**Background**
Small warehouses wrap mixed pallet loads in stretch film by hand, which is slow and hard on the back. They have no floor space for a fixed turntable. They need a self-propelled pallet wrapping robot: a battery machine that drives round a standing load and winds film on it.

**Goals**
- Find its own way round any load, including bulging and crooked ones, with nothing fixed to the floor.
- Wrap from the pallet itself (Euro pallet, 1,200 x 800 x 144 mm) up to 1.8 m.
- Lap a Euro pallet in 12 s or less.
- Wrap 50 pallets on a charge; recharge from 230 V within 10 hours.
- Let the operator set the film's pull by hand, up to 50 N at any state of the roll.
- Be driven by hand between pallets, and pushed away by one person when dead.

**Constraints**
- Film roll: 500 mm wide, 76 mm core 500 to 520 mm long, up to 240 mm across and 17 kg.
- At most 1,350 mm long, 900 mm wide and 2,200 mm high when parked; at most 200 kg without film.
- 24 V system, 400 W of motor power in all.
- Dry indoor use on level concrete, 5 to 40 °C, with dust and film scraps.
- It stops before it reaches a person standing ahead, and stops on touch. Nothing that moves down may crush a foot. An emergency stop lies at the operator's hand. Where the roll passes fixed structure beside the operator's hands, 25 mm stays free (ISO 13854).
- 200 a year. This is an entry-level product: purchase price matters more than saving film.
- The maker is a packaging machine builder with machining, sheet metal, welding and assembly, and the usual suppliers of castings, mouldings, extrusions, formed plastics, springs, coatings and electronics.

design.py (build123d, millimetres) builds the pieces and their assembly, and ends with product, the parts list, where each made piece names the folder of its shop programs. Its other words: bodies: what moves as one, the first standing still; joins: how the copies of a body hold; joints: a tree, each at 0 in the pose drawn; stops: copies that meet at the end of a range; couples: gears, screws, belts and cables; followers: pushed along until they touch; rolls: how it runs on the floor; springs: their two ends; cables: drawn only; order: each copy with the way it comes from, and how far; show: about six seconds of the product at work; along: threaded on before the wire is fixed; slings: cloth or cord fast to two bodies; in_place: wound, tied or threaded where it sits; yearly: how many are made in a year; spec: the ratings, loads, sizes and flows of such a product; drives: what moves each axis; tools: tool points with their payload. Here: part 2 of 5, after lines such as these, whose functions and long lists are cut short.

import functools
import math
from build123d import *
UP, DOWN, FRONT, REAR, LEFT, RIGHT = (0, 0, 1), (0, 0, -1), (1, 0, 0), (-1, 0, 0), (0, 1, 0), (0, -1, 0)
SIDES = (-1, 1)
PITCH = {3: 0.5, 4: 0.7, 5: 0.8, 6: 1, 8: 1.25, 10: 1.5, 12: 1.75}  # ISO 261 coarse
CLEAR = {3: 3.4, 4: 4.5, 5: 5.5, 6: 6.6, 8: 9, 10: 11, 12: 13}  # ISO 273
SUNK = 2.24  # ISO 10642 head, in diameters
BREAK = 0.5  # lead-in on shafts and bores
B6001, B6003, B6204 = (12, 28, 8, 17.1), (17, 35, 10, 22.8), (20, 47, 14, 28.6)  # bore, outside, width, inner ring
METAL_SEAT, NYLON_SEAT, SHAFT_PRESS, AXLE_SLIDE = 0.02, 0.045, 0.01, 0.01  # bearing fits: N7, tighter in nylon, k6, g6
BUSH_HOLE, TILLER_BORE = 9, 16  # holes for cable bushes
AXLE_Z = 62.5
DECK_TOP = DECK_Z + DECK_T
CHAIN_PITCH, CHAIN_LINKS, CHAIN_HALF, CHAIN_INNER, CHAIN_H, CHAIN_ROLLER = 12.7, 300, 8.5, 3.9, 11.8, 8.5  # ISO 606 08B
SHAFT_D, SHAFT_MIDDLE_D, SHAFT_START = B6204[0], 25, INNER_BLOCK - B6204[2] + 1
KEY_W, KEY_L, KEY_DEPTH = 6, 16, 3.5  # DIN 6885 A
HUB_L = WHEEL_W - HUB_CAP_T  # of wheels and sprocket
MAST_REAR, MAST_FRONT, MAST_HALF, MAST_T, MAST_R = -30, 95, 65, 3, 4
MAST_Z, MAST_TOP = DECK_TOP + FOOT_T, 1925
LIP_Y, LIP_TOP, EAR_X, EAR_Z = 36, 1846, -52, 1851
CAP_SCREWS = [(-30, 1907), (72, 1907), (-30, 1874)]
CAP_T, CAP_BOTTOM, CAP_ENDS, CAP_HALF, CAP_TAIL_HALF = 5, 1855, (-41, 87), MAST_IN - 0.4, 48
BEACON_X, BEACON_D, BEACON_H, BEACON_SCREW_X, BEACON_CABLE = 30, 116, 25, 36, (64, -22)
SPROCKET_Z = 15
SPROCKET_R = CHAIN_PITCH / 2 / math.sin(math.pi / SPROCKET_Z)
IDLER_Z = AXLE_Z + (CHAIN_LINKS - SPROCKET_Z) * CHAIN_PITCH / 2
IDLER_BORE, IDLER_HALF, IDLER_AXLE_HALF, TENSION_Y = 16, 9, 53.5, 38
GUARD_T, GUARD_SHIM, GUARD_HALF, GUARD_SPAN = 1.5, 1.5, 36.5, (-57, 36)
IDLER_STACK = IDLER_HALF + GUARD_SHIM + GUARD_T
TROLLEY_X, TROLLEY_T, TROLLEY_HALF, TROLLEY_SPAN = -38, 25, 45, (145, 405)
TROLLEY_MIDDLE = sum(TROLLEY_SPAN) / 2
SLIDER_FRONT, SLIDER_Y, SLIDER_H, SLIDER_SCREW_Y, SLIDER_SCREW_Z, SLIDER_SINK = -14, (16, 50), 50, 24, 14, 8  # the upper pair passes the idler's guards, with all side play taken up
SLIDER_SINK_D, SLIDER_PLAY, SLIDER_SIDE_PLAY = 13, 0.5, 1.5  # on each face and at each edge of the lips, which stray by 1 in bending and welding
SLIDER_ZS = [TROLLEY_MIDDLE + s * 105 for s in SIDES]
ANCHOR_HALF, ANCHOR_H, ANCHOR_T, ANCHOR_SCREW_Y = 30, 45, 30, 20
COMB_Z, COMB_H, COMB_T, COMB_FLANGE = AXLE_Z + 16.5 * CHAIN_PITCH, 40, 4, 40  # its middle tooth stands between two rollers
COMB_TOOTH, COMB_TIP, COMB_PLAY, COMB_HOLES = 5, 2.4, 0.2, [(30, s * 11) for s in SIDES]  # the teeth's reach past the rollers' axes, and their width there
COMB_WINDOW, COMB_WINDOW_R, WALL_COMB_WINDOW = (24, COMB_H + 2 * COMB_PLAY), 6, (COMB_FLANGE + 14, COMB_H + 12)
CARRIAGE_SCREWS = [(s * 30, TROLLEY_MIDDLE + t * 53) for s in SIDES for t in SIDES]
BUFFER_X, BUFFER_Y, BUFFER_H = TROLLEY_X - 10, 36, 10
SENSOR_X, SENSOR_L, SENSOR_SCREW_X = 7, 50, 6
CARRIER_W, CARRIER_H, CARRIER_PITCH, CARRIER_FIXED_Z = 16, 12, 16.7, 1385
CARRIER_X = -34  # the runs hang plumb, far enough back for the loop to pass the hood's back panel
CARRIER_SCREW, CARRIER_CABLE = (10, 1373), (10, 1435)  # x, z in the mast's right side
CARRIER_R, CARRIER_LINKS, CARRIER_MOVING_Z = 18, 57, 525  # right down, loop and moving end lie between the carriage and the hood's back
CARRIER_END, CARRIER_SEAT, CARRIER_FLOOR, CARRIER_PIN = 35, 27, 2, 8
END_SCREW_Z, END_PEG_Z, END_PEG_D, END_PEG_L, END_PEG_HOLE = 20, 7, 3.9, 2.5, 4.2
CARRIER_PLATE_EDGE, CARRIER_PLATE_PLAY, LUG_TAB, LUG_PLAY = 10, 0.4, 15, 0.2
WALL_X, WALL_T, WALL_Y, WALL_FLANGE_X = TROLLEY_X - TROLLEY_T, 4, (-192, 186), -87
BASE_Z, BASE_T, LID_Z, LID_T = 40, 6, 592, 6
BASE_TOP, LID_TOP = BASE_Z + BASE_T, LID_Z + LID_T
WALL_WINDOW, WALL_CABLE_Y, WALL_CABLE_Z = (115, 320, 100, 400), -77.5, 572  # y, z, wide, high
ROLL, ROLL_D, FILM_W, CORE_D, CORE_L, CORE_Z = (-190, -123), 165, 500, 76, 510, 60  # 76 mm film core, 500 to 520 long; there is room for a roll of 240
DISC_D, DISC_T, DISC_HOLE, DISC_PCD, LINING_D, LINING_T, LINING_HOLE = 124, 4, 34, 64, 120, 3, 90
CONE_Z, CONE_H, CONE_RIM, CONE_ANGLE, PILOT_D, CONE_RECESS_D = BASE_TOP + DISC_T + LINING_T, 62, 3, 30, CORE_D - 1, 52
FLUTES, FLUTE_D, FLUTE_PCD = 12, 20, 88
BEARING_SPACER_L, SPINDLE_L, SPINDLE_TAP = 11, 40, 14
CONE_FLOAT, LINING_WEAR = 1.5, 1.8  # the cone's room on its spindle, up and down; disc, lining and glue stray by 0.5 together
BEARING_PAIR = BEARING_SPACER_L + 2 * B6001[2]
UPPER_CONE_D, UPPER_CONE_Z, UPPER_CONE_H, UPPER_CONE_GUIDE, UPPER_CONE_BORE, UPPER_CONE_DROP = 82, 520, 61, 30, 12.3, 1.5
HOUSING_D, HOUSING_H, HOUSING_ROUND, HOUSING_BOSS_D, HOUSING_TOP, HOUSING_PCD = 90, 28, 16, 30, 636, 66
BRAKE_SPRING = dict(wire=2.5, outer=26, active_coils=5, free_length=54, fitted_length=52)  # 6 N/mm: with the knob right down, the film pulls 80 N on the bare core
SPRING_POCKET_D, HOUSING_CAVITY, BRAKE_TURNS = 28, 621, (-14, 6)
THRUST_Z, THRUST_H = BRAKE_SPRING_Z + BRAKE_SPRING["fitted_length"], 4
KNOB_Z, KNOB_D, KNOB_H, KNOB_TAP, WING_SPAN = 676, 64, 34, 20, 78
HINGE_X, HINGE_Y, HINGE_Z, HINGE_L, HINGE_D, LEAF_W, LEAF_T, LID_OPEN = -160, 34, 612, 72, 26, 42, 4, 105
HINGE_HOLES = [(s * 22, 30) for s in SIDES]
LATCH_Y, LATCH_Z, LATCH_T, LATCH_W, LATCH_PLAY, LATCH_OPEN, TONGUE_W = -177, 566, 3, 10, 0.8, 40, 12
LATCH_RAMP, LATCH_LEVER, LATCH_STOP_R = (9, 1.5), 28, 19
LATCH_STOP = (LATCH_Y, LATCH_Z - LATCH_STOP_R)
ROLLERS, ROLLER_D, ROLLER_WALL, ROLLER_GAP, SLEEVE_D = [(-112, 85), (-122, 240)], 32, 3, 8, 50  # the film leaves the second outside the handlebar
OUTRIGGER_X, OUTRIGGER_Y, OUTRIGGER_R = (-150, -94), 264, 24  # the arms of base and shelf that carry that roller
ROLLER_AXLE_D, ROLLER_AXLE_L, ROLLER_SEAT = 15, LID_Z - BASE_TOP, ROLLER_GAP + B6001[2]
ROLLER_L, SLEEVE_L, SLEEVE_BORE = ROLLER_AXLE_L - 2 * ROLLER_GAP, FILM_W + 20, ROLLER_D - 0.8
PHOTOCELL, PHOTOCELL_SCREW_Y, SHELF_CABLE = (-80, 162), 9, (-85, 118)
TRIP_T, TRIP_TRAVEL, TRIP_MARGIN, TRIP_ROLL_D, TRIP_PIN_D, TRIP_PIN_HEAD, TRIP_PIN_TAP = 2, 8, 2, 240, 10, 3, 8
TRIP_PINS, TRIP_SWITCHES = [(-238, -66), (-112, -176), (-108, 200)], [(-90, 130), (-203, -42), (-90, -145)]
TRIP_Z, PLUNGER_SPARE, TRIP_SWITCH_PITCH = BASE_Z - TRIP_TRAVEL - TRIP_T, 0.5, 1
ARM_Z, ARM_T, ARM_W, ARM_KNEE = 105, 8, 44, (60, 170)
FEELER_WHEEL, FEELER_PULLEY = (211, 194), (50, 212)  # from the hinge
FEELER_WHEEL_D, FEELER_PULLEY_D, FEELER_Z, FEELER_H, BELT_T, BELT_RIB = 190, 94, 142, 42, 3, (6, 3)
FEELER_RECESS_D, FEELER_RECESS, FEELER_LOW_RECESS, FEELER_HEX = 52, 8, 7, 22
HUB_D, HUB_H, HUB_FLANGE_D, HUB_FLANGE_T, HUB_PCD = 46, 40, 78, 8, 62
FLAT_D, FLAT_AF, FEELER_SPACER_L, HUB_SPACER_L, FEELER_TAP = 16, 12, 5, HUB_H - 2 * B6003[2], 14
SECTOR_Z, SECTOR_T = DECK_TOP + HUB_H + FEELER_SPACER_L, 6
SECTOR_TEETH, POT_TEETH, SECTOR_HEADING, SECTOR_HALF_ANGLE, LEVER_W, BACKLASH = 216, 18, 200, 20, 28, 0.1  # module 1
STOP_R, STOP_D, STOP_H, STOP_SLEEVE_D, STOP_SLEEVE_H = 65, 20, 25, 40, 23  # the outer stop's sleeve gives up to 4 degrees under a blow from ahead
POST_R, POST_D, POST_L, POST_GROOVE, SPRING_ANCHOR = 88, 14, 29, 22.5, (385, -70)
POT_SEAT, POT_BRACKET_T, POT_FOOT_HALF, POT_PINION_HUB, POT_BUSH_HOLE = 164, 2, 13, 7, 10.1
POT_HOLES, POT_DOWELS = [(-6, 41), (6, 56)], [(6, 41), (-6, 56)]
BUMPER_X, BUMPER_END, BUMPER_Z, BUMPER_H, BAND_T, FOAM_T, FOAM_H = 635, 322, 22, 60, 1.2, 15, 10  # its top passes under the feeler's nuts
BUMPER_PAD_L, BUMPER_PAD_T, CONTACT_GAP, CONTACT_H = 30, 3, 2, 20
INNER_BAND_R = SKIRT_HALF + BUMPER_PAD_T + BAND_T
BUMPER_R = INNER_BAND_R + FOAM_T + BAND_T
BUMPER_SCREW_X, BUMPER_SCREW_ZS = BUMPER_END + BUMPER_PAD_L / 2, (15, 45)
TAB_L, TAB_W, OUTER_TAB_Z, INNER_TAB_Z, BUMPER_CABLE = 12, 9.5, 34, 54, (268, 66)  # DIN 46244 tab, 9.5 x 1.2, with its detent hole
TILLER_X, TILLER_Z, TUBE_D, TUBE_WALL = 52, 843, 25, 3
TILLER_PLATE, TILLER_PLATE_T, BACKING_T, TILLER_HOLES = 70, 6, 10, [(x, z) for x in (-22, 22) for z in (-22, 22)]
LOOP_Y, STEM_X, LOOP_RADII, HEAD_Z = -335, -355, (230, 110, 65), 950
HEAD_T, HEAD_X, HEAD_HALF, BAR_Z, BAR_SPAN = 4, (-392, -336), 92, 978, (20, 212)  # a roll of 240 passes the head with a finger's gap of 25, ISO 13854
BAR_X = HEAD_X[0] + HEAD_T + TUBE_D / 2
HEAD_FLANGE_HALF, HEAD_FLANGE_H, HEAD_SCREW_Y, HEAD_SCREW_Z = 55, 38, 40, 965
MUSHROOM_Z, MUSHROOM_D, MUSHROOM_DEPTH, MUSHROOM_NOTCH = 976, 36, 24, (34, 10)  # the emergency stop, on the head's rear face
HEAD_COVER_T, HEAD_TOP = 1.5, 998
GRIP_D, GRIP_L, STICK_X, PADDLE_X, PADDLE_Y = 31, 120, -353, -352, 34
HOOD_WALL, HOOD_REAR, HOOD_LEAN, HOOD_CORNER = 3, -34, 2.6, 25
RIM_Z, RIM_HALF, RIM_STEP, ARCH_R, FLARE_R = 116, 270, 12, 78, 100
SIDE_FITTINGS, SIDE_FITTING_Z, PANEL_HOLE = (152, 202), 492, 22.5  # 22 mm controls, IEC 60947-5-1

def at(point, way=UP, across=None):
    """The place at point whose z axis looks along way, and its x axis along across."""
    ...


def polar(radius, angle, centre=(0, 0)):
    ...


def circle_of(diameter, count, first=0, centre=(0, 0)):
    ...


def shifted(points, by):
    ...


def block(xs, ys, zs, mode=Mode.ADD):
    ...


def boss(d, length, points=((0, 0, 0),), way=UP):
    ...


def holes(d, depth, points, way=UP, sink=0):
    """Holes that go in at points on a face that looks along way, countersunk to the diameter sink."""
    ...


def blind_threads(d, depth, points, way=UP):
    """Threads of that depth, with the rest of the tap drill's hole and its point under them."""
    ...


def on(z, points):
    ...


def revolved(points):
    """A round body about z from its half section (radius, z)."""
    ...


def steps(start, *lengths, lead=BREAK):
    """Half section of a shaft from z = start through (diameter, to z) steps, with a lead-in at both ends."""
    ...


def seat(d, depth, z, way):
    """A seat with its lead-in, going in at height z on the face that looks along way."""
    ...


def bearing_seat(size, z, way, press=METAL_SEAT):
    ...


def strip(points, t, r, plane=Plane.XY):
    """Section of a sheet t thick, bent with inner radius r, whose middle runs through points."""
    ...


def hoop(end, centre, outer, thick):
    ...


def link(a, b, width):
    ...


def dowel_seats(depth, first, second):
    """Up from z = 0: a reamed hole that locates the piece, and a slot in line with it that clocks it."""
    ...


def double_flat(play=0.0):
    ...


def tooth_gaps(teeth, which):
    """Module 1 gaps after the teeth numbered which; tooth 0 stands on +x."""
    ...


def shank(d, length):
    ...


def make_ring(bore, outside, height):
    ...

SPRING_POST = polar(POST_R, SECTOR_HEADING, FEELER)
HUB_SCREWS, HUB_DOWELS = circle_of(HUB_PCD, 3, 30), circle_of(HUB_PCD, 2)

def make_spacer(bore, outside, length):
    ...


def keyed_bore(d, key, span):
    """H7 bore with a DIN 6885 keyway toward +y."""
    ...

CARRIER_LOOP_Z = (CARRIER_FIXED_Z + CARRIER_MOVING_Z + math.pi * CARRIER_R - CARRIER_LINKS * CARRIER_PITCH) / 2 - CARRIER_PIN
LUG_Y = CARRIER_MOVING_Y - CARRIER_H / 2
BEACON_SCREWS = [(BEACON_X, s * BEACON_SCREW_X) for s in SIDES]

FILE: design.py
def make_mast_cap():
    """Its top face is z = 0."""
    half, low, tail = CAP_HALF - CAP_T / 2, CAP_BOTTOM - MAST_TOP, EAR_X + CAP_T / 2
    with BuildPart() as cap:
        extrude(strip([(-half, low), (-half, -CAP_T / 2), (half, -CAP_T / 2), (half, low)], CAP_T, CAP_T, Plane.YZ.offset(CAP_ENDS[0])), amount=CAP_ENDS[1] - CAP_ENDS[0], dir=FRONT)
        extrude(strip([(tail, low), (tail, -CAP_T / 2), (0, -CAP_T / 2)], CAP_T, CAP_T, Plane.XZ), amount=CAP_TAIL_HALF, both=True)
        for s in SIDES:
            holes(5, CAP_T, [(x, s * CAP_HALF, z - MAST_TOP) for x, z in CAP_SCREWS], (0, s, 0))
        holes(CLEAR[6], CAP_T, [(0, s * TENSION_Y, 0) for s in SIDES])
        holes(4, CAP_T, on(0, BEACON_SCREWS))
        holes(BUSH_HOLE, CAP_T, on(0, [BEACON_CABLE]))
    return cap.part


def make_beacon():
    with BuildPart() as beacon:
        boss(BEACON_D, BEACON_H)
        fillet(beacon.edges().sort_by(Axis.Z)[-1], 6)
        holes(BEACON_D - 4, 8, [(0, 0, 0)], DOWN)
        boss(10, 8, on(0, shifted(BEACON_SCREWS, (-BEACON_X, 0))))
        holes(CLEAR[4], BEACON_H, on(BEACON_H, shifted(BEACON_SCREWS, (-BEACON_X, 0))))
        holes(8, 5, on(BEACON_H, shifted(BEACON_SCREWS, (-BEACON_X, 0))))
    return beacon.part


def sprocket_body():
    """08B teeth between two shrouds that the chain's plates lie on."""
    with BuildPart() as sprocket:
        with BuildSketch():
            Circle(SPROCKET_R + 3)
            with PolarLocations(SPROCKET_R + 5, SPROCKET_Z):
                SlotCenterToCenter(10, CHAIN_ROLLER + 0.3, mode=Mode.SUBTRACT)
        extrude(amount=3.6, both=True)
        Cylinder(SPROCKET_R - CHAIN_H / 2, 2 * CHAIN_HALF)
    return sprocket.part


def make_sprocket():
    with BuildPart() as sprocket:
        add(sprocket_body())
        boss(40, HUB_L - CHAIN_HALF)
        keyed_bore(SHAFT_D, KEY_W, (-CHAIN_HALF, HUB_L - CHAIN_HALF))
    return sprocket.part


def make_idler():
    with BuildPart() as idler:
        add(sprocket_body())
        Cylinder(12.3, 2 * CHAIN_HALF, mode=Mode.SUBTRACT)
    return idler.part


def make_idler_axle():
    with BuildPart() as axle:
        add(revolved(steps(-IDLER_AXLE_HALF, (20, -IDLER_STACK), (IDLER_BORE, IDLER_STACK + 0.05), (12, IDLER_STACK + 1.4), (IDLER_BORE, IDLER_AXLE_HALF))))  # DIN 6799 12
        holes(6, 20, [(0, 10, s * TENSION_Y) for s in SIDES], LEFT)
    return axle.part


def make_idler_guard():
    """One on each side keeps fingers out of the chain's nip. Its rear edge lies along the cap's tail, which keeps it from turning."""
    (low, high), tail = GUARD_SPAN, -EAR_X - CAP_T - 0.3
    with BuildPart() as guard:
        with BuildSketch() as outline:
            Polygon((-GUARD_HALF, low), (GUARD_HALF, low), (GUARD_HALF, -22), (tail, -16), (tail, high), (-GUARD_HALF, high), align=None)
            fillet(outline.vertices(), 4)
        extrude(amount=GUARD_T)
        holes(IDLER_BORE + 0.2, GUARD_T, [(0, 0, GUARD_T)])
    return guard.part


def make_chain():
    """It lies in the xy plane, round the origin and the idler on +y."""
    span = IDLER_Z - AXLE_Z
    with BuildPart() as chain:
        with BuildSketch(Plane.XY.offset(CHAIN_INNER), Plane.XY.offset(-CHAIN_HALF)):
            add(link((0, 0), (0, span), 2 * SPROCKET_R + CHAIN_H))
            add(link((0, 0), (0, span), 2 * SPROCKET_R - CHAIN_H), mode=Mode.SUBTRACT)
        extrude(amount=CHAIN_HALF - CHAIN_INNER)
        boss(CHAIN_ROLLER, 2 * CHAIN_INNER, [(s * SPROCKET_R, k * CHAIN_PITCH, -CHAIN_INNER) for s in SIDES for k in range(2, int(span / CHAIN_PITCH) - 1)])
    return chain.part


SLIDER_SCREWS = [(s * SLIDER_SCREW_Y, z + t * SLIDER_SCREW_Z) for z in SLIDER_ZS for s in SIDES for t in SIDES]
ANCHOR_SCREWS = [(s * ANCHOR_SCREW_Y, TROLLEY_MIDDLE) for s in SIDES]
COMB_SCREWS = shifted(COMB_HOLES, (0, COMB_Z))
TROLLEY_L = TROLLEY_SPAN[1] - TROLLEY_SPAN[0]


def make_trolley():
    """Its origin is the middle of the face that carries the sliders."""
    with BuildPart() as trolley:
        block((-TROLLEY_T, 0), (-TROLLEY_HALF, TROLLEY_HALF), (-TROLLEY_L / 2, TROLLEY_L / 2))
        holes(6, TROLLEY_T, [(0, y, z - TROLLEY_MIDDLE) for y, z in SLIDER_SCREWS + ANCHOR_SCREWS + COMB_SCREWS], FRONT)
        holes(8, TROLLEY_T, [(0, y, z - TROLLEY_MIDDLE) for y, z in CARRIAGE_SCREWS], FRONT)
        with BuildSketch(Plane.YZ):
            with Locations((0, COMB_Z - TROLLEY_MIDDLE)):
                RectangleRounded(*COMB_WINDOW, COMB_WINDOW_R)
        extrude(amount=-TROLLEY_T, mode=Mode.SUBTRACT)
        for t in SIDES:
            blind_threads(5, 10, [(BUFFER_X - TROLLEY_X, s * BUFFER_Y, t * TROLLEY_L / 2) for s in SIDES], (0, 0, t))
    return trolley.part


SLIDER_T = SLIDER_FRONT - TROLLEY_X
SLIDER_GROOVE = (MAST_REAR - TROLLEY_X - SLIDER_PLAY, MAST_REAR + MAST_T - TROLLEY_X + SLIDER_PLAY)


def make_slider():
    """It stands on the trolley at z = 0; the groove takes the mast's lip."""
    with BuildPart() as slider:
        block((-SLIDER_H / 2, SLIDER_H / 2), SLIDER_Y, (0, SLIDER_T))
        block((-SLIDER_H, SLIDER_H), (LIP_Y - SLIDER_SIDE_PLAY, SLIDER_Y[1]), SLIDER_GROOVE, Mode.SUBTRACT)
        places = [(s * SLIDER_SCREW_Z, SLIDER_SCREW_Y, SLIDER_T) for s in SIDES]
        holes(CLEAR[6], SLIDER_T, places)
        holes(SLIDER_SINK_D, SLIDER_SINK, places)
    return slider.part


ANCHOR_SLOT, ANCHOR_SINK = -TROLLEY_X - SPROCKET_R + CHAIN_H / 2, ANCHOR_T - SLIDER_T + SLIDER_SINK


def make_chain_anchor():
    """A bridge over the chain, which keeps it on the comb's teeth. It stands proud of the sliders, as the limit switches' flag."""
    with BuildPart() as anchor:
        block((-ANCHOR_H / 2, ANCHOR_H / 2), (-ANCHOR_HALF, ANCHOR_HALF), (0, ANCHOR_T))
        block((-ANCHOR_H, ANCHOR_H), (-CHAIN_HALF - 0.1, CHAIN_HALF + 0.1), (0, ANCHOR_SLOT), Mode.SUBTRACT)
        places = [(0, s * ANCHOR_SCREW_Y, ANCHOR_T) for s in SIDES]
        holes(CLEAR[6], ANCHOR_T, places)
        holes(SLIDER_SINK_D, ANCHOR_SINK, places)
    return anchor.part


def make_chain_comb():
    """Its flange is screwed to the trolley's back, at x = 0. Its leg bears on the ends of the trolley's window, and three tapered teeth
    find their way between the chain's rollers by hand."""
    chain, seat_r, mouth = -SPROCKET_R - WALL_X, (CHAIN_ROLLER + COMB_PLAY) / 2, (CHAIN_PITCH - COMB_TIP) / 2
    with BuildPart() as comb:
        extrude(strip([(chain + COMB_TOOTH, 0), (-COMB_T / 2, 0), (-COMB_T / 2, COMB_FLANGE)], COMB_T, COMB_T), amount=COMB_H / 2, both=True)
        with BuildSketch(Plane.XZ):
            with Locations(*[(chain, (k - 1.5) * CHAIN_PITCH) for k in range(4)]):
                Circle(seat_r)
                Polygon((0, -seat_r), (COMB_TOOTH, -mouth), (COMB_TOOTH, mouth), (0, seat_r), align=None)
        extrude(amount=COMB_T, both=True, mode=Mode.SUBTRACT)
        holes(CLEAR[6], COMB_T, [(0, y, z) for y, z in COMB_HOLES], FRONT)
    return comb.part


def make_buffer():
    return revolved([*shank(5, 8), (2.5, 0), (7.5, 0), (7.5, BUFFER_H - 1), (6.5, BUFFER_H), (0, BUFFER_H)])


def make_limit_switch():
    with BuildPart() as switch:
        block((-12.5, 12.5), (-SENSOR_L, 0), (-12.5, 12.5))
        fillet(switch.edges().filter_by(Axis.Y), 2)
        holes(4, 9, [(s * SENSOR_SCREW_X, 0, 0) for s in SIDES], LEFT)
    return switch.part


def make_cable_holder():
    with BuildPart() as holder:
        block((-4, 4), (-7, 7), (0, 12))
        holes(4, 8, [(0, 0, 0)], DOWN)
        block((-4, 4), (-3, 3), (9, 10.5), Mode.SUBTRACT)
    return holder.part


def make_cable_carrier():
    """It hangs in the xy plane, with the centre of its loop at the origin and its fixed run on +x."""
    ends = {-1: CARRIER_MOVING_Z - CARRIER_LOOP_Z, 1: CARRIER_FIXED_Z - CARRIER_LOOP_Z}
    with BuildPart() as carrier:
        for high, wide, mode in ((CARRIER_H, CARRIER_W, Mode.ADD), (CARRIER_H - 2 * CARRIER_FLOOR, CARRIER_W - 5, Mode.SUBTRACT)):
            with BuildSketch():
                Circle(CARRIER_R + high / 2)
                Circle(CARRIER_R - high / 2, mode=Mode.SUBTRACT)
                split(bisect_by=Plane.XZ, keep=Keep.TOP)
                for s, end in ends.items():
                    with Locations((s * CARRIER_R, 0)):
                        Rectangle(high, end, align=(Align.CENTER, Align.MIN))
            extrude(amount=wide / 2, both=True, mode=mode)
        pin = ends[1] - CARRIER_PIN
        gaps = [pin - (k + 1) * CARRIER_PITCH for k in range(int(pin / CARRIER_PITCH))]
        with Locations(*[(CARRIER_R, y, 0) for y in gaps]):
            Box(CARRIER_H, 8, CARRIER_W - 5, mode=Mode.SUBTRACT)
        with Locations(*[(CARRIER_R - CARRIER_H / 2, y, 0) for y in gaps]):
            Box(CARRIER_H, 4, CARRIER_W, mode=Mode.SUBTRACT)
        holes(4, CARRIER_W, [(s * CARRIER_R, end - CARRIER_PIN, CARRIER_W / 2) for s, end in ends.items()])
    return carrier.part


def carrier_end(side):
    """Its floor, on that side in y, is located by a peg and held by a screw; the cable is tied to its tongue.
    Its cheeks reach down into the last link, whose sides snap over their pins."""
    back, floor = side * CARRIER_H / 2, side * (CARRIER_H / 2 - CARRIER_FLOOR)
    with BuildPart() as end:
        with BuildSketch(Plane.YZ):
            Polygon((back, 0), (back, CARRIER_SEAT), (0, CARRIER_SEAT), (0, 5), (-back, 0), align=None)
        extrude(amount=CARRIER_W / 2, both=True)
        block((-4, 4), (floor, -back), (0, CARRIER_SEAT), Mode.SUBTRACT)
        block((-4, 4), (floor, floor - side * CARRIER_FLOOR), (CARRIER_SEAT - 2, CARRIER_END))
        for s in SIDES:
            block((s * 4, s * 5.4), (-3.8, 3.8), (-CARRIER_PIN - 3, 0))
            boss(3.8, 0.7, [(s * 5.4, 0, -CARRIER_PIN)], (s, 0, 0))
        with Locations(at((0, back, END_PEG_Z), (0, side, 0))):
            add(revolved(steps(-BREAK, (END_PEG_D, END_PEG_L))))
        holes(CLEAR[3], CARRIER_FLOOR, [(0, back, END_SCREW_Z)], (0, side, 0))
    return end.part


def make_carrier_fixed_end():
    return carrier_end(1)


def make_carrier_moving_end():
    return carrier_end(-1)


def make_carrier_plate():
    """It holds the fixed end behind the mast's corner. Its screw is the origin, and the cable's bush keeps it from turning."""
    x, low = CARRIER_X - CARRIER_SCREW[0], CARRIER_FIXED_Z - CARRIER_SCREW[1]
    rear, bush, edge = x - CARRIER_W / 2, CARRIER_CABLE[1] - CARRIER_SCREW[1], CARRIER_PLATE_EDGE
    with BuildPart() as plate:
        with BuildSketch() as outline:
            Polygon((-edge, -edge), (edge, -edge), (edge, bush + edge), (-edge, bush + edge), (rear, low + CARRIER_SEAT), (rear, low), align=None)
            fillet(outline.vertices(), 5)
        extrude(amount=MAST_T)
        holes(CLEAR[5], MAST_T, [(0, 0, MAST_T)])
        holes(BUSH_HOLE + CARRIER_PLATE_PLAY, MAST_T, [(0, bush, MAST_T)])
        holes(END_PEG_HOLE, MAST_T, [(x, low + END_PEG_Z, MAST_T)])
        holes(3, MAST_T, [(x, low + END_SCREW_Z, MAST_T)])
    return plate.part


def make_carrier_lug():
    """It holds the moving end. Its tab stands in a slot of the carriage's wall, whose face is x = 0; MIG fillets of 3 on both sides."""
    x = CARRIER_X - WALL_X
    with BuildPart() as lug:
        with BuildSketch() as outline:
            Rectangle(x + CARRIER_W / 2, CARRIER_SEAT, align=Align.MIN)
            with Locations((0, CARRIER_SEAT / 2)):
                Rectangle(WALL_T, LUG_TAB, align=(Align.MAX, Align.CENTER))
            fillet(outline.vertices().group_by(Axis.X)[-1], 3)
            fillet(outline.vertices().group_by(Axis.X)[0], 1)
        extrude(amount=WALL_T)
        holes(END_PEG_HOLE, WALL_T, [(x, END_PEG_Z, WALL_T)])
        holes(3, WALL_T, [(x, END_SCREW_Z, WALL_T)])
    return lug.part


# ---------------------------------------------------------------- film carriage

def make_carriage_wall():
    """It stands on z = 0."""
    x, (right, left) = WALL_X - WALL_T / 2, WALL_Y
    face = lambda places: [(WALL_X, y, z - BASE_TOP) for y, z in places]
    with BuildPart() as wall:
        extrude(strip([(WALL_FLANGE_X, right + WALL_T / 2), (x, right + WALL_T / 2), (x, left - WALL_T / 2), (WALL_FLANGE_X, left - WALL_T / 2)], WALL_T, WALL_T), amount=LID_Z - BASE_TOP, dir=UP)
        with BuildSketch(Plane.YZ.offset(WALL_X)):
            with Locations((WALL_WINDOW[0], WALL_WINDOW[1] - BASE_TOP)):
                RectangleRounded(*WALL_WINDOW[2:], 20)
            with Locations(((COMB_FLANGE - COMB_T / 2) / 2, COMB_Z - BASE_TOP)):  # the chain comb comes out through this one
                RectangleRounded(*WALL_COMB_WINDOW, 6)
            with Locations((LUG_Y - WALL_T / 2, CARRIER_MOVING_Z + CARRIER_SEAT / 2 - BASE_TOP)):
                Rectangle(WALL_T + LUG_PLAY, LUG_TAB + LUG_PLAY)
        extrude(amount=-WALL_T, mode=Mode.SUBTRACT)
        holes(CLEAR[8], WALL_T, face(CARRIAGE_SCREWS), FRONT)
        holes(BUSH_HOLE, WALL_T, face([(WALL_CABLE_Y, WALL_CABLE_Z)]), FRONT)
        holes(6, WALL_T, face([(LATCH_Y, LATCH_Z)]), FRONT)
        holes(4, WALL_T, face([LATCH_STOP]), FRONT)
    return wall.part


def outrigger(more):
    """The corners of the guide roller's arm, from the wall's left end round to the rear."""
    (rear, front), left, tip = OUTRIGGER_X, WALL_Y[1] + more, OUTRIGGER_Y + more
    return (WALL_X, left), (front + more, left), (front + more, tip), (rear - more, tip)


def round_outrigger(plan, more):
    _, root, *tip = outrigger(more)
    for corner, radius in ((root, 6), *[(corner, OUTRIGGER_R) for corner in tip]):
        fillet(plan.vertices().sort_by_distance(corner)[0], radius)


def base_plan(more):
    """It carries the brake disc and the two rollers; more is added on all sides but the front."""
    right, rear = WALL_Y[0], ROLL[0] - DISC_D / 2 - 4 - more
    with BuildSketch() as plan:
        Polygon(*outrigger(more), (OUTRIGGER_X[0] - more, 12 + more), (rear, -48 + more), (rear, right - more), (WALL_X, right - more), align=None)
        fillet(plan.vertices().sort_by_distance((rear, right))[0], 60)
        fillet(plan.vertices().filter_by(lambda v: ROLL[1] < v.Y < WALL_Y[1] - 1), 30)
        round_outrigger(plan, more)
    return plan.sketch


def make_carriage_base():
    with BuildPart() as base:
        extrude(base_plan(0), amount=BASE_T, dir=UP)
        holes(CLEAR[6], BASE_T, on(0, [ROLL, *ROLLERS]), DOWN, sink=6 * SUNK)
        holes(4, BASE_T, on(BASE_T, circle_of(DISC_PCD, 3, 0, ROLL)))
        holes(TRIP_PIN_D + 0.5, BASE_T, on(BASE_T, TRIP_PINS))
        holes(12, BASE_T, on(BASE_T, TRIP_SWITCHES))
    return base.part


def make_trip_plate():
    """It hangs under the whole carriage and the largest roll; a foot under any edge, or a finger on the deck's, lifts it against a switch."""
    with BuildPart() as plate:
        with BuildSketch():
            add(base_plan(TRIP_MARGIN))
            with Locations(ROLL):
                Circle(TRIP_ROLL_D / 2)
        extrude(amount=TRIP_T, dir=UP)
        holes(CLEAR[5], TRIP_T, on(TRIP_T, TRIP_PINS))
    return plate.part


def make_trip_pin():
    """It hangs by its head on the base, and carries the trip plate on its tip."""
    with BuildPart() as pin:
        add(revolved(steps(-TRIP_PIN_HEAD, (TRIP_PIN_D + 6, 0), (TRIP_PIN_D, BASE_T + TRIP_TRAVEL))))
        blind_threads(5, TRIP_PIN_TAP, [(0, 0, BASE_T + TRIP_TRAVEL)])
    return pin.part


def make_trip_switch():
    """Its hexagon stands on the base at z = 0."""
    with BuildPart() as switch:
        with BuildSketch():
            RegularPolygon(17 / 2, 6, major_radius=False)
        extrude(amount=12)
        boss(12, BASE_T, way=DOWN)
        holes(5.1, BASE_T, [(0, 0, 0)])
        holes(7.1, TRIP_TRAVEL + 2 * PLUNGER_SPARE + 2, [(0, 0, -PLUNGER_SPARE)], DOWN)
    return switch.part


def make_trip_plunger():
    return revolved(steps(-BASE_T - TRIP_TRAVEL, (5, 0), (7, 2)))


def hinge_screws(side):
    return [(HINGE_X + x, HINGE_Y + side * y) for x, y in HINGE_HOLES]


PHOTOCELL_SCREWS = [(PHOTOCELL[0], PHOTOCELL[1] + s * PHOTOCELL_SCREW_Y) for s in SIDES]


def make_carriage_shelf():
    with BuildPart() as shelf:
        with BuildSketch() as plan:
            Polygon((WALL_X, HINGE_Y + 4), *outrigger(0), (OUTRIGGER_X[0], 130), (-200, 82), (-200, HINGE_Y + 4), align=None)
            fillet(plan.vertices().filter_by(lambda v: HINGE_Y + 10 < v.Y < WALL_Y[1] - 1), 20)
            round_outrigger(plan, 0)
        extrude(amount=LID_T)
        holes(CLEAR[6], LID_T, on(LID_T, ROLLERS), sink=6 * SUNK)
        holes(6, LID_T, on(LID_T, hinge_screws(1)))
        holes(4, LID_T, on(LID_T, PHOTOCELL_SCREWS))
        holes(BUSH_HOLE, LID_T, on(LID_T, [SHELF_CABLE]))
    return shelf.part


HOUSING_SCREWS = circle_of(HOUSING_PCD, 3, 30)


def make_lid():
    right = WALL_Y[0]
    with BuildPart() as lid:
        with BuildSketch() as plan:
            Polygon((WALL_X, HINGE_Y - 4), (-200, HINGE_Y - 4), (-250, -165), (-205, right), (WALL_X, right), align=None)
            fillet(plan.vertices().filter_by(lambda v: v.X < WALL_X - 1), 15)
            with Locations((WALL_X, LATCH_Y)):  # the tongue that the latch hooks over
                RectangleRounded(18, TONGUE_W, 2)
        extrude(amount=LID_T)
        holes(SPRING_POCKET_D + 2, LID_T, on(LID_T, [ROLL]))
        holes(CLEAR[5], LID_T, on(0, shifted(HOUSING_SCREWS, ROLL)), DOWN, sink=5 * SUNK)
        holes(6, LID_T, on(LID_T, hinge_screws(-1)))
    return lid.part


def make_hinge_leaf(side):
    """The pin lies on x. Side 1 is the fixed leaf, with the pin and the stop; side -1 has the middle knuckle and its lug."""
    low, third = LID_TOP - HINGE_Z, HINGE_L / 6
    with BuildPart() as leaf:
        block((-HINGE_L / 2, HINGE_L / 2), (side * 14, side * LEAF_W), (low, low + LEAF_T))
        for start, end in [(-HINGE_L / 2, -third - 0.1), (third + 0.1, HINGE_L / 2)] if side > 0 else [(-third, third)]:
            boss(HINGE_D, end - start, [(start, 0, 0)], FRONT)
            block((start, end), (side * 4, side * 15), (low, low + LEAF_T + 3))
        if side > 0:
            boss(12, HINGE_L, [(-HINGE_L / 2, 0, 0)], FRONT)
            with BuildSketch(Plane.YZ):
                Polygon(polar(14.5, 90 - LID_OPEN), (14, low), (22, low), polar(22, 90 - LID_OPEN), align=None)
            extrude(amount=third, both=True)
        else:
            block((-third, third), (-6, 0), (0, 21))
            holes(12.1, HINGE_L, [(HINGE_L / 2, 0, 0)], FRONT)
        holes(CLEAR[6], LEAF_T, [(x, side * y, low + LEAF_T) for x, y in HINGE_HOLES])
    return leaf.part


def make_latch_hook():
    """It turns about the origin; x runs along the carriage's wall and y up. The ramp under its nose draws the lid down, and then
    the tongue's corner lies past centre, so the lid's load shuts it. Its tail meets the head of the M4 screw below."""
    tongue, under = TONGUE_W / 2, LID_TOP - LATCH_Z + LATCH_PLAY
    tip, back = tongue + LATCH_RAMP[0], -tongue - LATCH_W
    tail = 270 - LATCH_OPEN - math.degrees(math.asin((LATCH_W + 7) / 2 / LATCH_STOP_R))
    with BuildPart() as hook:
        with BuildSketch() as outline:
            Polygon((0, 0), (0, 8), (-tongue, 14), (-tongue, under), (tongue, under), (tip, under + LATCH_RAMP[1]), (tip, under + LATCH_W / 2), (0, under + LATCH_W), (back, under + LATCH_W), (back, -4), align=None)
            fillet(outline.vertices().group_by(Axis.Y)[-1], 3)
            Circle(9)
            for end in ((LATCH_LEVER, 0), polar(LATCH_STOP_R + 2, tail)):
                add(link((0, 0), end, LATCH_W))
        extrude(amount=LATCH_T, dir=UP)
        holes(6.3, LATCH_T, [(0, 0, LATCH_T)])
    return hook.part


CONE_SLOPE = math.tan(math.radians(CONE_ANGLE))

def cone_blank():
    seat_z, r, pilot = CORE_Z - CONE_Z, CORE_D / 2, PILOT_D / 2
    with BuildPart() as cone:
        add(revolved([(0, 0), (LINING_D / 2, 0), (LINING_D / 2, CONE_RIM), (r + (seat_z - CONE_RIM) * CONE_SLOPE, CONE_RIM), (pilot, seat_z + (r - pilot) / CONE_SLOPE),
                      (pilot, CONE_H - 8), (pilot - 8 * CONE_SLOPE, CONE_H), (0, CONE_H)]))
        holes(23, CONE_H, [(0, 0, CONE_H)])
        holes(CONE_RECESS_D, CONE_H - BEARING_PAIR, [(0, 0, CONE_H)])
        bearing_seat(B6001, BEARING_PAIR, UP)
        bearing_seat(B6001, 0, DOWN)
    return cone.part


FLUTE_CENTRES = circle_of(FLUTE_PCD, FLUTES, 180 / FLUTES)


def make_cone():
    """Its pilot keeps the roll upright, the ribs between its flutes bite into the core's edge, and its flange carries the brake lining."""
    with BuildPart() as cone:
        add(cone_blank())
        holes(FLUTE_D, CONE_H - CONE_RIM, on(CONE_H, FLUTE_CENTRES))
    return cone.part


def make_upper_cone():
    """Its tip is z = 0. It turns and slides on the brake screw, and the spring in its pocket presses the roll on to the brake."""
    seat_z, r, rim = CORE_Z + CORE_L - UPPER_CONE_Z, CORE_D / 2, UPPER_CONE_D / 2
    with BuildPart() as cone:
        add(revolved([(0, 0), (r - seat_z * CONE_SLOPE, 0), (rim, seat_z + (rim - r) / CONE_SLOPE), (rim, UPPER_CONE_H - BREAK), (rim - BREAK, UPPER_CONE_H), (0, UPPER_CONE_H)]))
        holes(UPPER_CONE_BORE, UPPER_CONE_H, [(0, 0, UPPER_CONE_H)])
        seat(SPRING_POCKET_D, UPPER_CONE_H - UPPER_CONE_GUIDE, UPPER_CONE_H, UP)
    return cone.part


AXLE_D = B6001[0] - AXLE_SLIDE


def clip_groove(z, d=AXLE_D):
    """Steps for a DIN 6799 9 clip that lies just over z."""
    return (d, z + 0.1), (9, z + 1.25)


SPINDLE_COLLAR, SPINDLE_CLIP = CONE_Z - LINING_WEAR - BASE_TOP, CONE_Z + BEARING_PAIR + CONE_FLOAT - BASE_TOP


def make_cone_spindle():
    """Its seat is longer than the bearing pair, so that the brake's force goes through the lining and not through the bearings."""
    with BuildPart() as spindle:
        add(revolved(steps(0, (16, SPINDLE_COLLAR), *clip_groove(SPINDLE_CLIP), (AXLE_D, SPINDLE_L))))
        blind_threads(6, SPINDLE_TAP, [(0, 0, 0)], DOWN)
    return spindle.part


def make_bearing_spacer():
    return make_spacer(B6001[0] + 0.1, 16, BEARING_SPACER_L)


def make_brake_disc():
    """It lies still on the carriage's base, which takes its heat away."""
    with BuildPart() as disc:
        add(make_ring(DISC_HOLE, DISC_D, DISC_T))
        holes(CLEAR[4], DISC_T, on(DISC_T, circle_of(DISC_PCD, 3)), sink=4 * SUNK)
    return disc.part


def make_brake_housing():
    top = HOUSING_TOP - LID_TOP
    with BuildPart() as housing:
        add(revolved(steps(0, (HOUSING_D, HOUSING_H), (HOUSING_BOSS_D, top))))
        fillet(housing.edges().filter_by(GeomType.CIRCLE).group_by(SortBy.RADIUS)[-1].sort_by(Axis.Z)[-1], HOUSING_ROUND)
        holes(12, top, [(0, 0, top)])
        seat(SPRING_POCKET_D, HOUSING_CAVITY - LID_TOP, 0, DOWN)
        blind_threads(5, 12, on(0, HOUSING_SCREWS), DOWN)
    return housing.part


BRAKE_SCREW_Z = UPPER_CONE_Z - UPPER_CONE_DROP - 4
BRAKE_SCREW_L = KNOB_Z + KNOB_TAP - BRAKE_SCREW_Z
BRAKE_CLIP_ZS = (UPPER_CONE_Z - UPPER_CONE_DROP - 1.1, THRUST_Z + THRUST_H)  # the cone hangs on the first, and the second bears on the thrust bearing
BRAKE_THREAD_START = HOUSING_CAVITY - BRAKE_TURNS[1] * PITCH[12] - 1 - BRAKE_SCREW_Z


def make_brake_screw():
    """Below its thread it is plain, as the upper cone's guide."""
    return revolved(steps(0, *[step for z in BRAKE_CLIP_ZS for step in clip_groove(z - 0.1 - BRAKE_SCREW_Z, 12)], (12, BRAKE_SCREW_L)))


def make_star_knob():
    with BuildPart() as knob:
        with BuildSketch(Plane.XY.offset(KNOB_H - 17)) as star:
            Circle(KNOB_D / 2)
            with PolarLocations(KNOB_D / 2 + 5, 7):
                Circle(10, mode=Mode.SUBTRACT)
            fillet(star.vertices(), 4)
        extrude(amount=17)
        fillet(knob.edges().group_by(Axis.Z)[-1], 3)
        add(revolved([(0, 0), (13, 0), (14, 9), (24, KNOB_H - 17), (0, KNOB_H - 17)]))
        holes(12, KNOB_TAP, [(0, 0, 0)], DOWN)
    return knob.part


def make_wing_nut():
    with BuildPart() as nut:
        add(revolved([(0, 0), (14, 0), (15, 15), (0, 15)]))
        with BuildSketch(Plane.XZ) as wings:
            Polygon((0, 3), (14, 3), (WING_SPAN / 2, 13), (WING_SPAN / 2, 22), (14, 15), (0, 15), align=None)
            fillet(wings.vertices().group_by(Axis.X)[-1], 3)
            mirror(about=Plane.YZ)
        extrude(amount=5, both=True)
        holes(12, 15, [(0, 0, 15)])
    return nut.part


def make_film_roll():
    edge, wall = (CORE_L - FILM_W) / 2, CORE_D / 2 + 7
    return revolved([(CORE_D / 2, 0), (wall, 0), (wall, edge), (ROLL_D / 2, edge), (ROLL_D / 2, edge + FILM_W), (wall, edge + FILM_W), (wall, CORE_L), (CORE_D / 2, CORE_L)])


def make_roller():
    with BuildPart() as roller:
        add(make_ring(ROLLER_D - 2 * ROLLER_WALL, ROLLER_D, ROLLER_L))
        bearing_seat(B6001, ROLLER_L, UP)
        bearing_seat(B6001, 0, DOWN)
    return roller.part


def make_roller_sleeve():
    return make_ring(SLEEVE_BORE, SLEEVE_D, SLEEVE_L)


def make_roller_axle():
    with BuildPart() as axle:
        add(revolved(steps(0, (AXLE_D, ROLLER_GAP - 1.25), (9, ROLLER_GAP - 0.1), (AXLE_D, ROLLER_SEAT), (ROLLER_AXLE_D, ROLLER_AXLE_L - ROLLER_SEAT), *clip_groove(ROLLER_GAP + ROLLER_L), (AXLE_D, ROLLER_AXLE_L))))
        blind_threads(6, SPINDLE_TAP, [(0, 0, 0)], DOWN)
        blind_threads(6, SPINDLE_TAP, [(0, 0, ROLLER_AXLE_L)])
    return axle.part


def make_photocell():
    with BuildPart() as cell:
        block((-10, 10), (-17, 17), (0, 12))
        boss(8, 1, [(0, 17, 6)], LEFT)
        holes(CLEAR[4], 12, [(0, s * PHOTOCELL_SCREW_Y, 12) for s in SIDES])
    return cell.part


# ---------------------------------------------------------------- feeler

def make_feeler_arm():
    """The hinge is the origin; the pulley's slot tensions the belt."""
    along = (Vector(*FEELER_WHEEL) - Vector(*FEELER_PULLEY)).normalized() * 3
    with BuildPart() as arm:
        with BuildSketch() as plan:
            for a, b in (((0, 0), ARM_KNEE), (ARM_KNEE, FEELER_WHEEL), (ARM_KNEE, FEELER_PULLEY)):
                add(link(a, b, ARM_W))
            for corner, radius in (((ARM_KNEE[0] + 15, ARM_KNEE[1] - 20), 60), ((ARM_KNEE[0] + 17, ARM_KNEE[1] + 25), 12), ((ARM_KNEE[0] - 23, ARM_KNEE[1]), 30)):
                fillet(plan.vertices().sort_by_distance(corner)[0], radius)
            add(double_flat(0.2), mode=Mode.SUBTRACT)
            add(link(Vector(*FEELER_PULLEY) - along, Vector(*FEELER_PULLEY) + along, CLEAR[12]), mode=Mode.SUBTRACT)
        extrude(amount=ARM_T)
        holes(CLEAR[12], ARM_T, on(ARM_T, [FEELER_WHEEL]))
    return arm.part


FEELER_SHAFT_ENDS = (ARM_Z + 0.5 - DECK_TOP, SECTOR_Z + SECTOR_T - 0.5 - DECK_TOP)
FEELER_SHAFT_SEATS = (ARM_Z + ARM_T - DECK_TOP, SECTOR_Z - DECK_TOP)


def make_feeler_shaft():
    """The lower bearing rests on its collar at z = 0."""
    (low, high), (arm, sector) = FEELER_SHAFT_ENDS, FEELER_SHAFT_SEATS
    with BuildPart() as shaft:
        add(revolved(steps(low, (FLAT_D, arm), (22, 0), (B6003[0] - AXLE_SLIDE, sector), (FLAT_D, high))))
        for s in SIDES:
            for span in ((low, arm), (sector, high)):
                block((-FLAT_D, FLAT_D), (s * FLAT_AF / 2, s * FLAT_D), span, Mode.SUBTRACT)
        blind_threads(8, FEELER_TAP, [(0, 0, low)], DOWN)
        blind_threads(8, FEELER_TAP, [(0, 0, high)])
    return shaft.part


def make_feeler_spacer():
    return make_spacer(B6003[0] + 0.1, 22, FEELER_SPACER_L)


def make_hub_spacer():
    return make_spacer(B6003[0] + 0.1, 22, HUB_SPACER_L)


def make_feeler_hub():
    with BuildPart() as hub:
        add(revolved(steps(0, (HUB_FLANGE_D, HUB_FLANGE_T), (HUB_D, HUB_H))))
        holes(30, HUB_H, [(0, 0, HUB_H)])
        bearing_seat(B6003, HUB_H, UP)
        bearing_seat(B6003, 0, DOWN)
        holes(CLEAR[6], HUB_FLANGE_T, on(HUB_FLANGE_T, HUB_SCREWS))
        dowel_seats(HUB_FLANGE_T, *HUB_DOWELS)
    return hub.part


def sector_blank():
    tip = SECTOR_TEETH / 2 + 1
    with BuildPart() as blank:
        with BuildSketch():
            Circle(tip)
            Polygon(polar(tip - 12, -SECTOR_HALF_ANGLE), polar(tip + 10, -SECTOR_HALF_ANGLE), polar(tip + 10, SECTOR_HALF_ANGLE), polar(tip - 12, SECTOR_HALF_ANGLE),
                    (tip - 28, LEVER_W / 2), (0, LEVER_W / 2), (0, -LEVER_W / 2), (tip - 28, -LEVER_W / 2), align=None, mode=Mode.INTERSECT)
            Circle(18)
            add(double_flat(0.2), rotation=-SECTOR_HEADING, mode=Mode.SUBTRACT)
        extrude(amount=SECTOR_T)
        holes(6, SECTOR_T, [(POST_R, 0, SECTOR_T)])
    return blank.part


def make_sector():
    count = round(SECTOR_HALF_ANGLE * SECTOR_TEETH / 360)
    with BuildPart() as sector:
        add(sector_blank())
        extrude(tooth_gaps(SECTOR_TEETH, range(-count, count)), amount=SECTOR_T, dir=UP, mode=Mode.SUBTRACT)
    return sector.part


def pot_pinion_blank():
    with BuildPart() as blank:
        add(revolved(steps(-POT_PINION_HUB, (15, 0), (POT_TEETH + 2, SECTOR_T + 1), lead=0.3)))
        holes(6.02, 20, [(0, 0, SECTOR_T + 1)])
    return blank.part


def make_pot_pinion():
    with BuildPart() as pinion:
        add(pot_pinion_blank())
        extrude(tooth_gaps(POT_TEETH, range(POT_TEETH)), amount=SECTOR_T + 1, dir=UP, mode=Mode.SUBTRACT)
        holes(3, 6, [(-7.5, 0, -POT_PINION_HUB / 2)], REAR)
    return pinion.part


def pot_bracket_blank():
    half, top = POT_BRACKET_T / 2, POT_SEAT - DECK_TOP
    with BuildPart() as blank:
        extrude(strip([(-14, top + half), (28, top + half), (28, half), (64, half)], POT_BRACKET_T, POT_BRACKET_T, Plane.YZ), amount=POT_FOOT_HALF, both=True)
    return blank.part


def make_pot_bracket():
    """Its origin lies on the deck under the potentiometer. Its dowels and the hub's set the sector's mesh."""
    with BuildPart() as bracket:
        add(pot_bracket_blank())
        holes(POT_BUSH_HOLE, POT_BRACKET_T, [(0, 0, POT_SEAT - DECK_TOP + POT_BRACKET_T)])
        holes(CLEAR[4], POT_BRACKET_T, on(POT_BRACKET_T, POT_HOLES))
        dowel_seats(POT_BRACKET_T, *POT_DOWELS)
    return bracket.part


def make_pot():
    with BuildPart() as pot:
        boss(22, 18, way=DOWN)
        boss(10, 8)
        holes(6.1, 12, [(0, 0, 8)])
        holes(10, 3, [(0, 0, -4)])
        with Locations(*[(x, -14, -12) for x in (-5, 0, 5)]):
            Box(2, 10, 0.6)
    return pot.part


def make_pot_shaft():
    return revolved(steps(-6.95, (9.8, -4.05), (6, SECTOR_Z + SECTOR_T + 2 - POT_SEAT)))


def make_stop_post():
    return make_spacer(CLEAR[8], STOP_D, STOP_H)


def make_stop_sleeve():
    """It is stretched over the post."""
    return make_ring(STOP_D - 0.6, STOP_SLEEVE_D, STOP_SLEEVE_H)


def make_spring_post():
    with BuildPart() as post:
        add(revolved(steps(0, (POST_D, POST_GROOVE - 1.5), (POST_D - 4, POST_GROOVE + 1.5), (POST_D, POST_L))))
        holes(CLEAR[6], POST_L, [(0, 0, POST_L)])
    return post.part


SPRING_Z = DECK_TOP + POST_GROOVE
SPRING_WAY = (Vector(*SPRING_POST) - Vector(*SPRING_ANCHOR)).normalized()
FEELER_SPRING = dict(wire=2.5, outer=20, active_coils=40, free_length=132, fitted_length=math.dist(SPRING_POST, SPRING_ANCHOR) - POST_D)


def make_spring(sizes):
    return make_ring(sizes["outer"] - 2 * sizes["wire"], sizes["outer"], sizes["fitted_length"])


def make_feeler_spring():
    return make_spring(FEELER_SPRING)


def make_brake_spring():
    return make_spring(BRAKE_SPRING)


def belt_wheel(d):
    """A pulley with a groove for the belt's guide rib."""
    r, middle, (rib, deep) = d / 2, FEELER_H / 2, BELT_RIB
    with BuildPart() as wheel:
        add(revolved([(0, 0), (r - 1, 0), (r, 1), (r, middle - rib / 2 - 0.5), (r - deep - 1, middle - rib / 2 - 0.5), (r - deep - 1, middle + rib / 2 + 0.5), (r, middle + rib / 2 + 0.5),
                      (r, FEELER_H - 1), (r - 1, FEELER_H), (0, FEELER_H)]))
        holes(23, FEELER_H, [(0, 0, FEELER_H)])
        holes(FEELER_RECESS_D, FEELER_RECESS, [(0, 0, FEELER_H)])
        holes(FEELER_RECESS_D, FEELER_LOW_RECESS, [(0, 0, 0)], DOWN)
        bearing_seat(B6001, FEELER_H - FEELER_RECESS, UP, NYLON_SEAT)
        bearing_seat(B6001, FEELER_LOW_RECESS, DOWN, NYLON_SEAT)
    return wheel.part


def make_feeler_wheel():
    with BuildPart() as wheel:
        add(belt_wheel(FEELER_WHEEL_D))
        holes(100, 1.5, [(0, 0, FEELER_H)])
    return wheel.part


def make_feeler_pulley():
    return belt_wheel(FEELER_PULLEY_D)


FEELER_AXLE_HEX = FEELER_Z - 4 - ARM_Z - ARM_T


def make_feeler_axle():
    """Its hexagon stands on the arm at z = 0."""
    top = ARM_Z + ARM_T
    with BuildPart() as axle:
        add(revolved(steps(-26, (12, -4), (9.4, 0), (FEELER_HEX, FEELER_AXLE_HEX), (16, FEELER_Z + FEELER_LOW_RECESS - top), *clip_groove(FEELER_Z + FEELER_H - FEELER_RECESS - top), (AXLE_D, FEELER_Z + FEELER_H - 3 - top), lead=1)))
        with BuildSketch():
            RegularPolygon(FEELER_HEX / 2, 6, major_radius=False)
        extrude(amount=FEELER_AXLE_HEX)
    return axle.part


def belt_outline(more):
    big, small, span = FEELER_WHEEL_D / 2 + more, FEELER_PULLEY_D / 2 + more, math.dist(FEELER_WHEEL, FEELER_PULLEY)
    turn = math.degrees(math.acos((big - small) / span))
    with BuildSketch() as outline:
        with BuildLine():
            CenterArc((0, 0), big, turn, 360 - 2 * turn)
            CenterArc((span, 0), small, -turn, 2 * turn)
            for s in SIDES:
                Line(polar(big, s * turn), polar(small, s * turn, (span, 0)))
        make_face()
    return outline.sketch


def make_feeler_belt():
    with BuildPart() as belt:
        extrude(belt_outline(BELT_T) - belt_outline(0), amount=FEELER_H / 2 - 0.5, both=True)
        extrude(belt_outline(0) - belt_outline(-BELT_RIB[1]), amount=BELT_RIB[0] / 2, both=True)
    return belt.part


# ---------------------------------------------------------------- bumper

def band(outer, hole, tab_z):
    """One of the two contact bands, about the centre of its curve. Its tabs take 9.5 receptacles: the lead on the right, the end resistor on the left."""
    end = BUMPER_END - BUMPER_X
    with BuildPart() as steel:
        extrude(hoop(end, 0, outer, BAND_T), amount=BUMPER_H)
        for s in SIDES:
            block((end - TAB_L, end), (s * outer, s * (outer - BAND_T)), (tab_z - TAB_W / 2, tab_z + TAB_W / 2))
            holes(2, BAND_T, [(end - TAB_L + 5.5, s * outer, tab_z)], (0, s, 0))
            holes(hole, BAND_T, [(BUMPER_SCREW_X - BUMPER_X, s * outer, z) for z in BUMPER_SCREW_ZS], (0, s, 0))
    return steel.part


def make_outer_band():
    return band(BUMPER_R, CLEAR[6], OUTER_TAB_Z)


def make_inner_band():
    return band(INNER_BAND_R, 11, INNER_TAB_Z)


def make_bumper_foam():
    with BuildPart() as foam:
        extrude(hoop(BUMPER_END + BUMPER_PAD_L + 1 - BUMPER_X, 0, BUMPER_R - BAND_T, FOAM_T), amount=FOAM_H)
    return foam.part


def make_contact_strip():
    """It lies on the inner band; the outer band meets it when the foam gives."""
    with BuildPart() as contact:
        extrude(hoop(BUMPER_END + BUMPER_PAD_L + 1 - BUMPER_X, 0, BUMPER_R - BAND_T - CONTACT_GAP, FOAM_T - CONTACT_GAP), amount=CONTACT_H / 2, both=True)
    return contact.part


def insulator(thick):
    with BuildPart() as pad:
        with BuildSketch():
            RectangleRounded(BUMPER_PAD_L, BUMPER_H, 2)
        extrude(amount=thick)
        holes(CLEAR[6], thick, [(0, z - BUMPER_H / 2, thick) for z in BUMPER_SCREW_ZS])
    return pad.part


def make_bumper_spacer():
    return insulator(FOAM_T)


def make_bumper_pad():
    return insulator(BUMPER_PAD_T)


def make_terminal():
    with BuildPart() as terminal:
        block((-15, 0), (-2.2, 2.2), (-6.2, 6.2))
        boss(4.4, 11, [(-15, 0, 0)], REAR)
        block((-TAB_L, 0), (0.02 - BAND_T / 2, BAND_T / 2 - 0.02), (-TAB_W / 2, TAB_W / 2), Mode.SUBTRACT)
    return terminal.part


def make_end_resistor():
    return revolved(steps(-5, (5, 5), lead=1))


# ---------------------------------------------------------------- tiller

TILLER_Y = -MAST_HALF - TILLER_PLATE_T
TILLER_PATH = [(0, 0, 0), (0, LOOP_Y - TILLER_Y, 0), (STEM_X - TILLER_X, LOOP_Y - TILLER_Y, 0), (STEM_X - TILLER_X, -TILLER_Y, 0), (STEM_X - TILLER_X, -TILLER_Y, HEAD_Z - TILLER_Z)]


def make_tiller_tube():
    with BuildPart() as tube:
        with BuildLine() as path:
            corners, start = [Vector(*p) for p in TILLER_PATH], Vector(0, 0, 0)
            for before, corner, after, radius in zip(corners, corners[1:], corners[2:], LOOP_RADII):
                into, out = (corner - before).normalized(), (after - corner).normalized()
                Line(start, corner - into * radius)
                TangentArc(corner - into * radius, start := corner + out * radius, tangent=into)
            Line(start, corners[-1])
        with BuildSketch(Plane.XZ):
            Circle(TUBE_D / 2)
            Circle(TUBE_D / 2 - TUBE_WALL, mode=Mode.SUBTRACT)
        sweep(path=path.line)
    return tube.part


def tiller_flange(size, thick, hole):
    with BuildPart() as plate:
        with BuildSketch():
            RectangleRounded(size, size, 6)
        extrude(amount=thick)
        holes(TILLER_BORE, thick, [(0, 0, thick)])
        holes(hole, thick, on(thick, TILLER_HOLES))
    return plate.part


def make_tiller_plate():
    return tiller_flange(TILLER_PLATE, TILLER_PLATE_T, CLEAR[8])


def make_backing_plate():
    return tiller_flange(TILLER_PLATE, BACKING_T, 8)


HEAD_ENDS = [x - STEM_X for x in HEAD_X]


def make_head_bracket():
    """Its origin lies on the end of the tiller's tube. Each half of the handlebar is welded in an ear and along the rear flange; the flanges carry the cover."""
    half, top, middle = HEAD_HALF - HEAD_T / 2, HEAD_TOP - HEAD_COVER_T - HEAD_Z, HEAD_T / 2
    with BuildPart() as bracket:
        extrude(strip([(-half, top), (-half, middle), (half, middle), (half, top)], HEAD_T, HEAD_T, Plane.YZ.offset(HEAD_ENDS[0])), amount=HEAD_X[1] - HEAD_X[0], dir=FRONT)
        chamfer(bracket.edges().group_by(Axis.Z)[-1].filter_by(Axis.Y), 2)
        for s, x in zip(SIDES, HEAD_ENDS):
            block((x, x - s * 3 * HEAD_T), (-HEAD_FLANGE_HALF - HEAD_T, HEAD_FLANGE_HALF + HEAD_T), (0, HEAD_T), Mode.SUBTRACT)
            extrude(strip([(x - s * middle, HEAD_FLANGE_H), (x - s * middle, middle), (0, middle)], HEAD_T, HEAD_T, Plane.XZ), amount=HEAD_FLANGE_HALF, both=True)
            holes(4, HEAD_T, [(x, t * HEAD_SCREW_Y, HEAD_SCREW_Z - HEAD_Z) for t in SIDES], (s, 0, 0))
        block((HEAD_ENDS[0], HEAD_ENDS[0] + HEAD_T), (-MUSHROOM_NOTCH[0] / 2, MUSHROOM_NOTCH[0] / 2), (MUSHROOM_NOTCH[1], HEAD_FLANGE_H), Mode.SUBTRACT)
        for s in SIDES:
            holes(TUBE_D + 0.2, HEAD_T, [(BAR_X - STEM_X, s * HEAD_HALF, BAR_Z - HEAD_Z)], (0, s, 0))
        holes(TILLER_BORE, HEAD_T, [(0, 0, HEAD_T)])
    return bracket.part


def make_handlebar():
    return make_ring(TUBE_D - 2 * TUBE_WALL, TUBE_D, BAR_SPAN[1] - BAR_SPAN[0])


def make_head_cover():
    high, middle = HEAD_TOP - HEAD_Z, HEAD_COVER_T / 2
    rear, front = HEAD_ENDS[0] - middle, HEAD_ENDS[1] + middle
    with BuildPart() as cover:
        extrude(strip([(rear, 0), (rear, high - middle), (front, high - middle), (front, 0)], HEAD_COVER_T, HEAD_COVER_T, Plane.XZ), amount=HEAD_HALF + 2, both=True)
        for s, x in zip(SIDES, HEAD_ENDS):
            holes(CLEAR[4], HEAD_COVER_T, [(x, t * HEAD_SCREW_Y, HEAD_SCREW_Z - HEAD_Z) for t in SIDES], (-s, 0, 0))
        holes(PANEL_HOLE, HEAD_COVER_T, [(STICK_X - STEM_X, 0, high)])
        holes(PANEL_HOLE, HEAD_COVER_T, [(HEAD_ENDS[0], 0, MUSHROOM_Z - HEAD_Z)], FRONT)
        holes(12.4, HEAD_COVER_T, [(PADDLE_X - STEM_X, s * PADDLE_Y, high) for s in SIDES])
    return cover.part


def make_grip():
    with BuildPart() as grip:
        boss(GRIP_D, GRIP_L)
        fillet(grip.edges().sort_by(Axis.Z)[-1], 7)
        holes(TUBE_D - 0.6, GRIP_L - 5, [(0, 0, 0)], DOWN)
    return grip.part


def make_stick():
    """A 22 mm joystick switch; its bezel lies on z = 0."""
    return revolved([(0, -28), (11, -28), (11, 0), (13, 0), (13, 3), (12, 4), (12, 26), (9, 29), (3, 29), (3, 38), (9, 39), (9, 50), (7, 52), (0, 52)])


def make_emergency_stop():
    """A 22 mm control with a low mushroom; its bezel lies on z = 0."""
    r = MUSHROOM_D / 2
    with BuildPart() as button:
        add(revolved([(0, -MUSHROOM_DEPTH), (11, -MUSHROOM_DEPTH), (11, 0), (14, 0), (14, 3), (10, 3), (10, 8), (r, 8), (r, 16), (0, 16)]))
        fillet(button.edges().sort_by(Axis.Z)[-1], 5)
    return button.part


def make_paddle():
    with BuildPart() as paddle:
        boss(12, 14, way=DOWN)
        boss(18, 4)
        with BuildSketch(Plane.YZ):
            Polygon((-6, 3), (42, 1), (42, 4), (-12, 13), (-12, 10), (-4, 8), align=None)
        extrude(amount=7, both=True)
    return paddle.part


# ---------------------------------------------------------------- hood

def tail_x(z):
    return HOOD_REAR + (z - RIM_Z) * math.tan(math.radians(HOOD_LEAN))
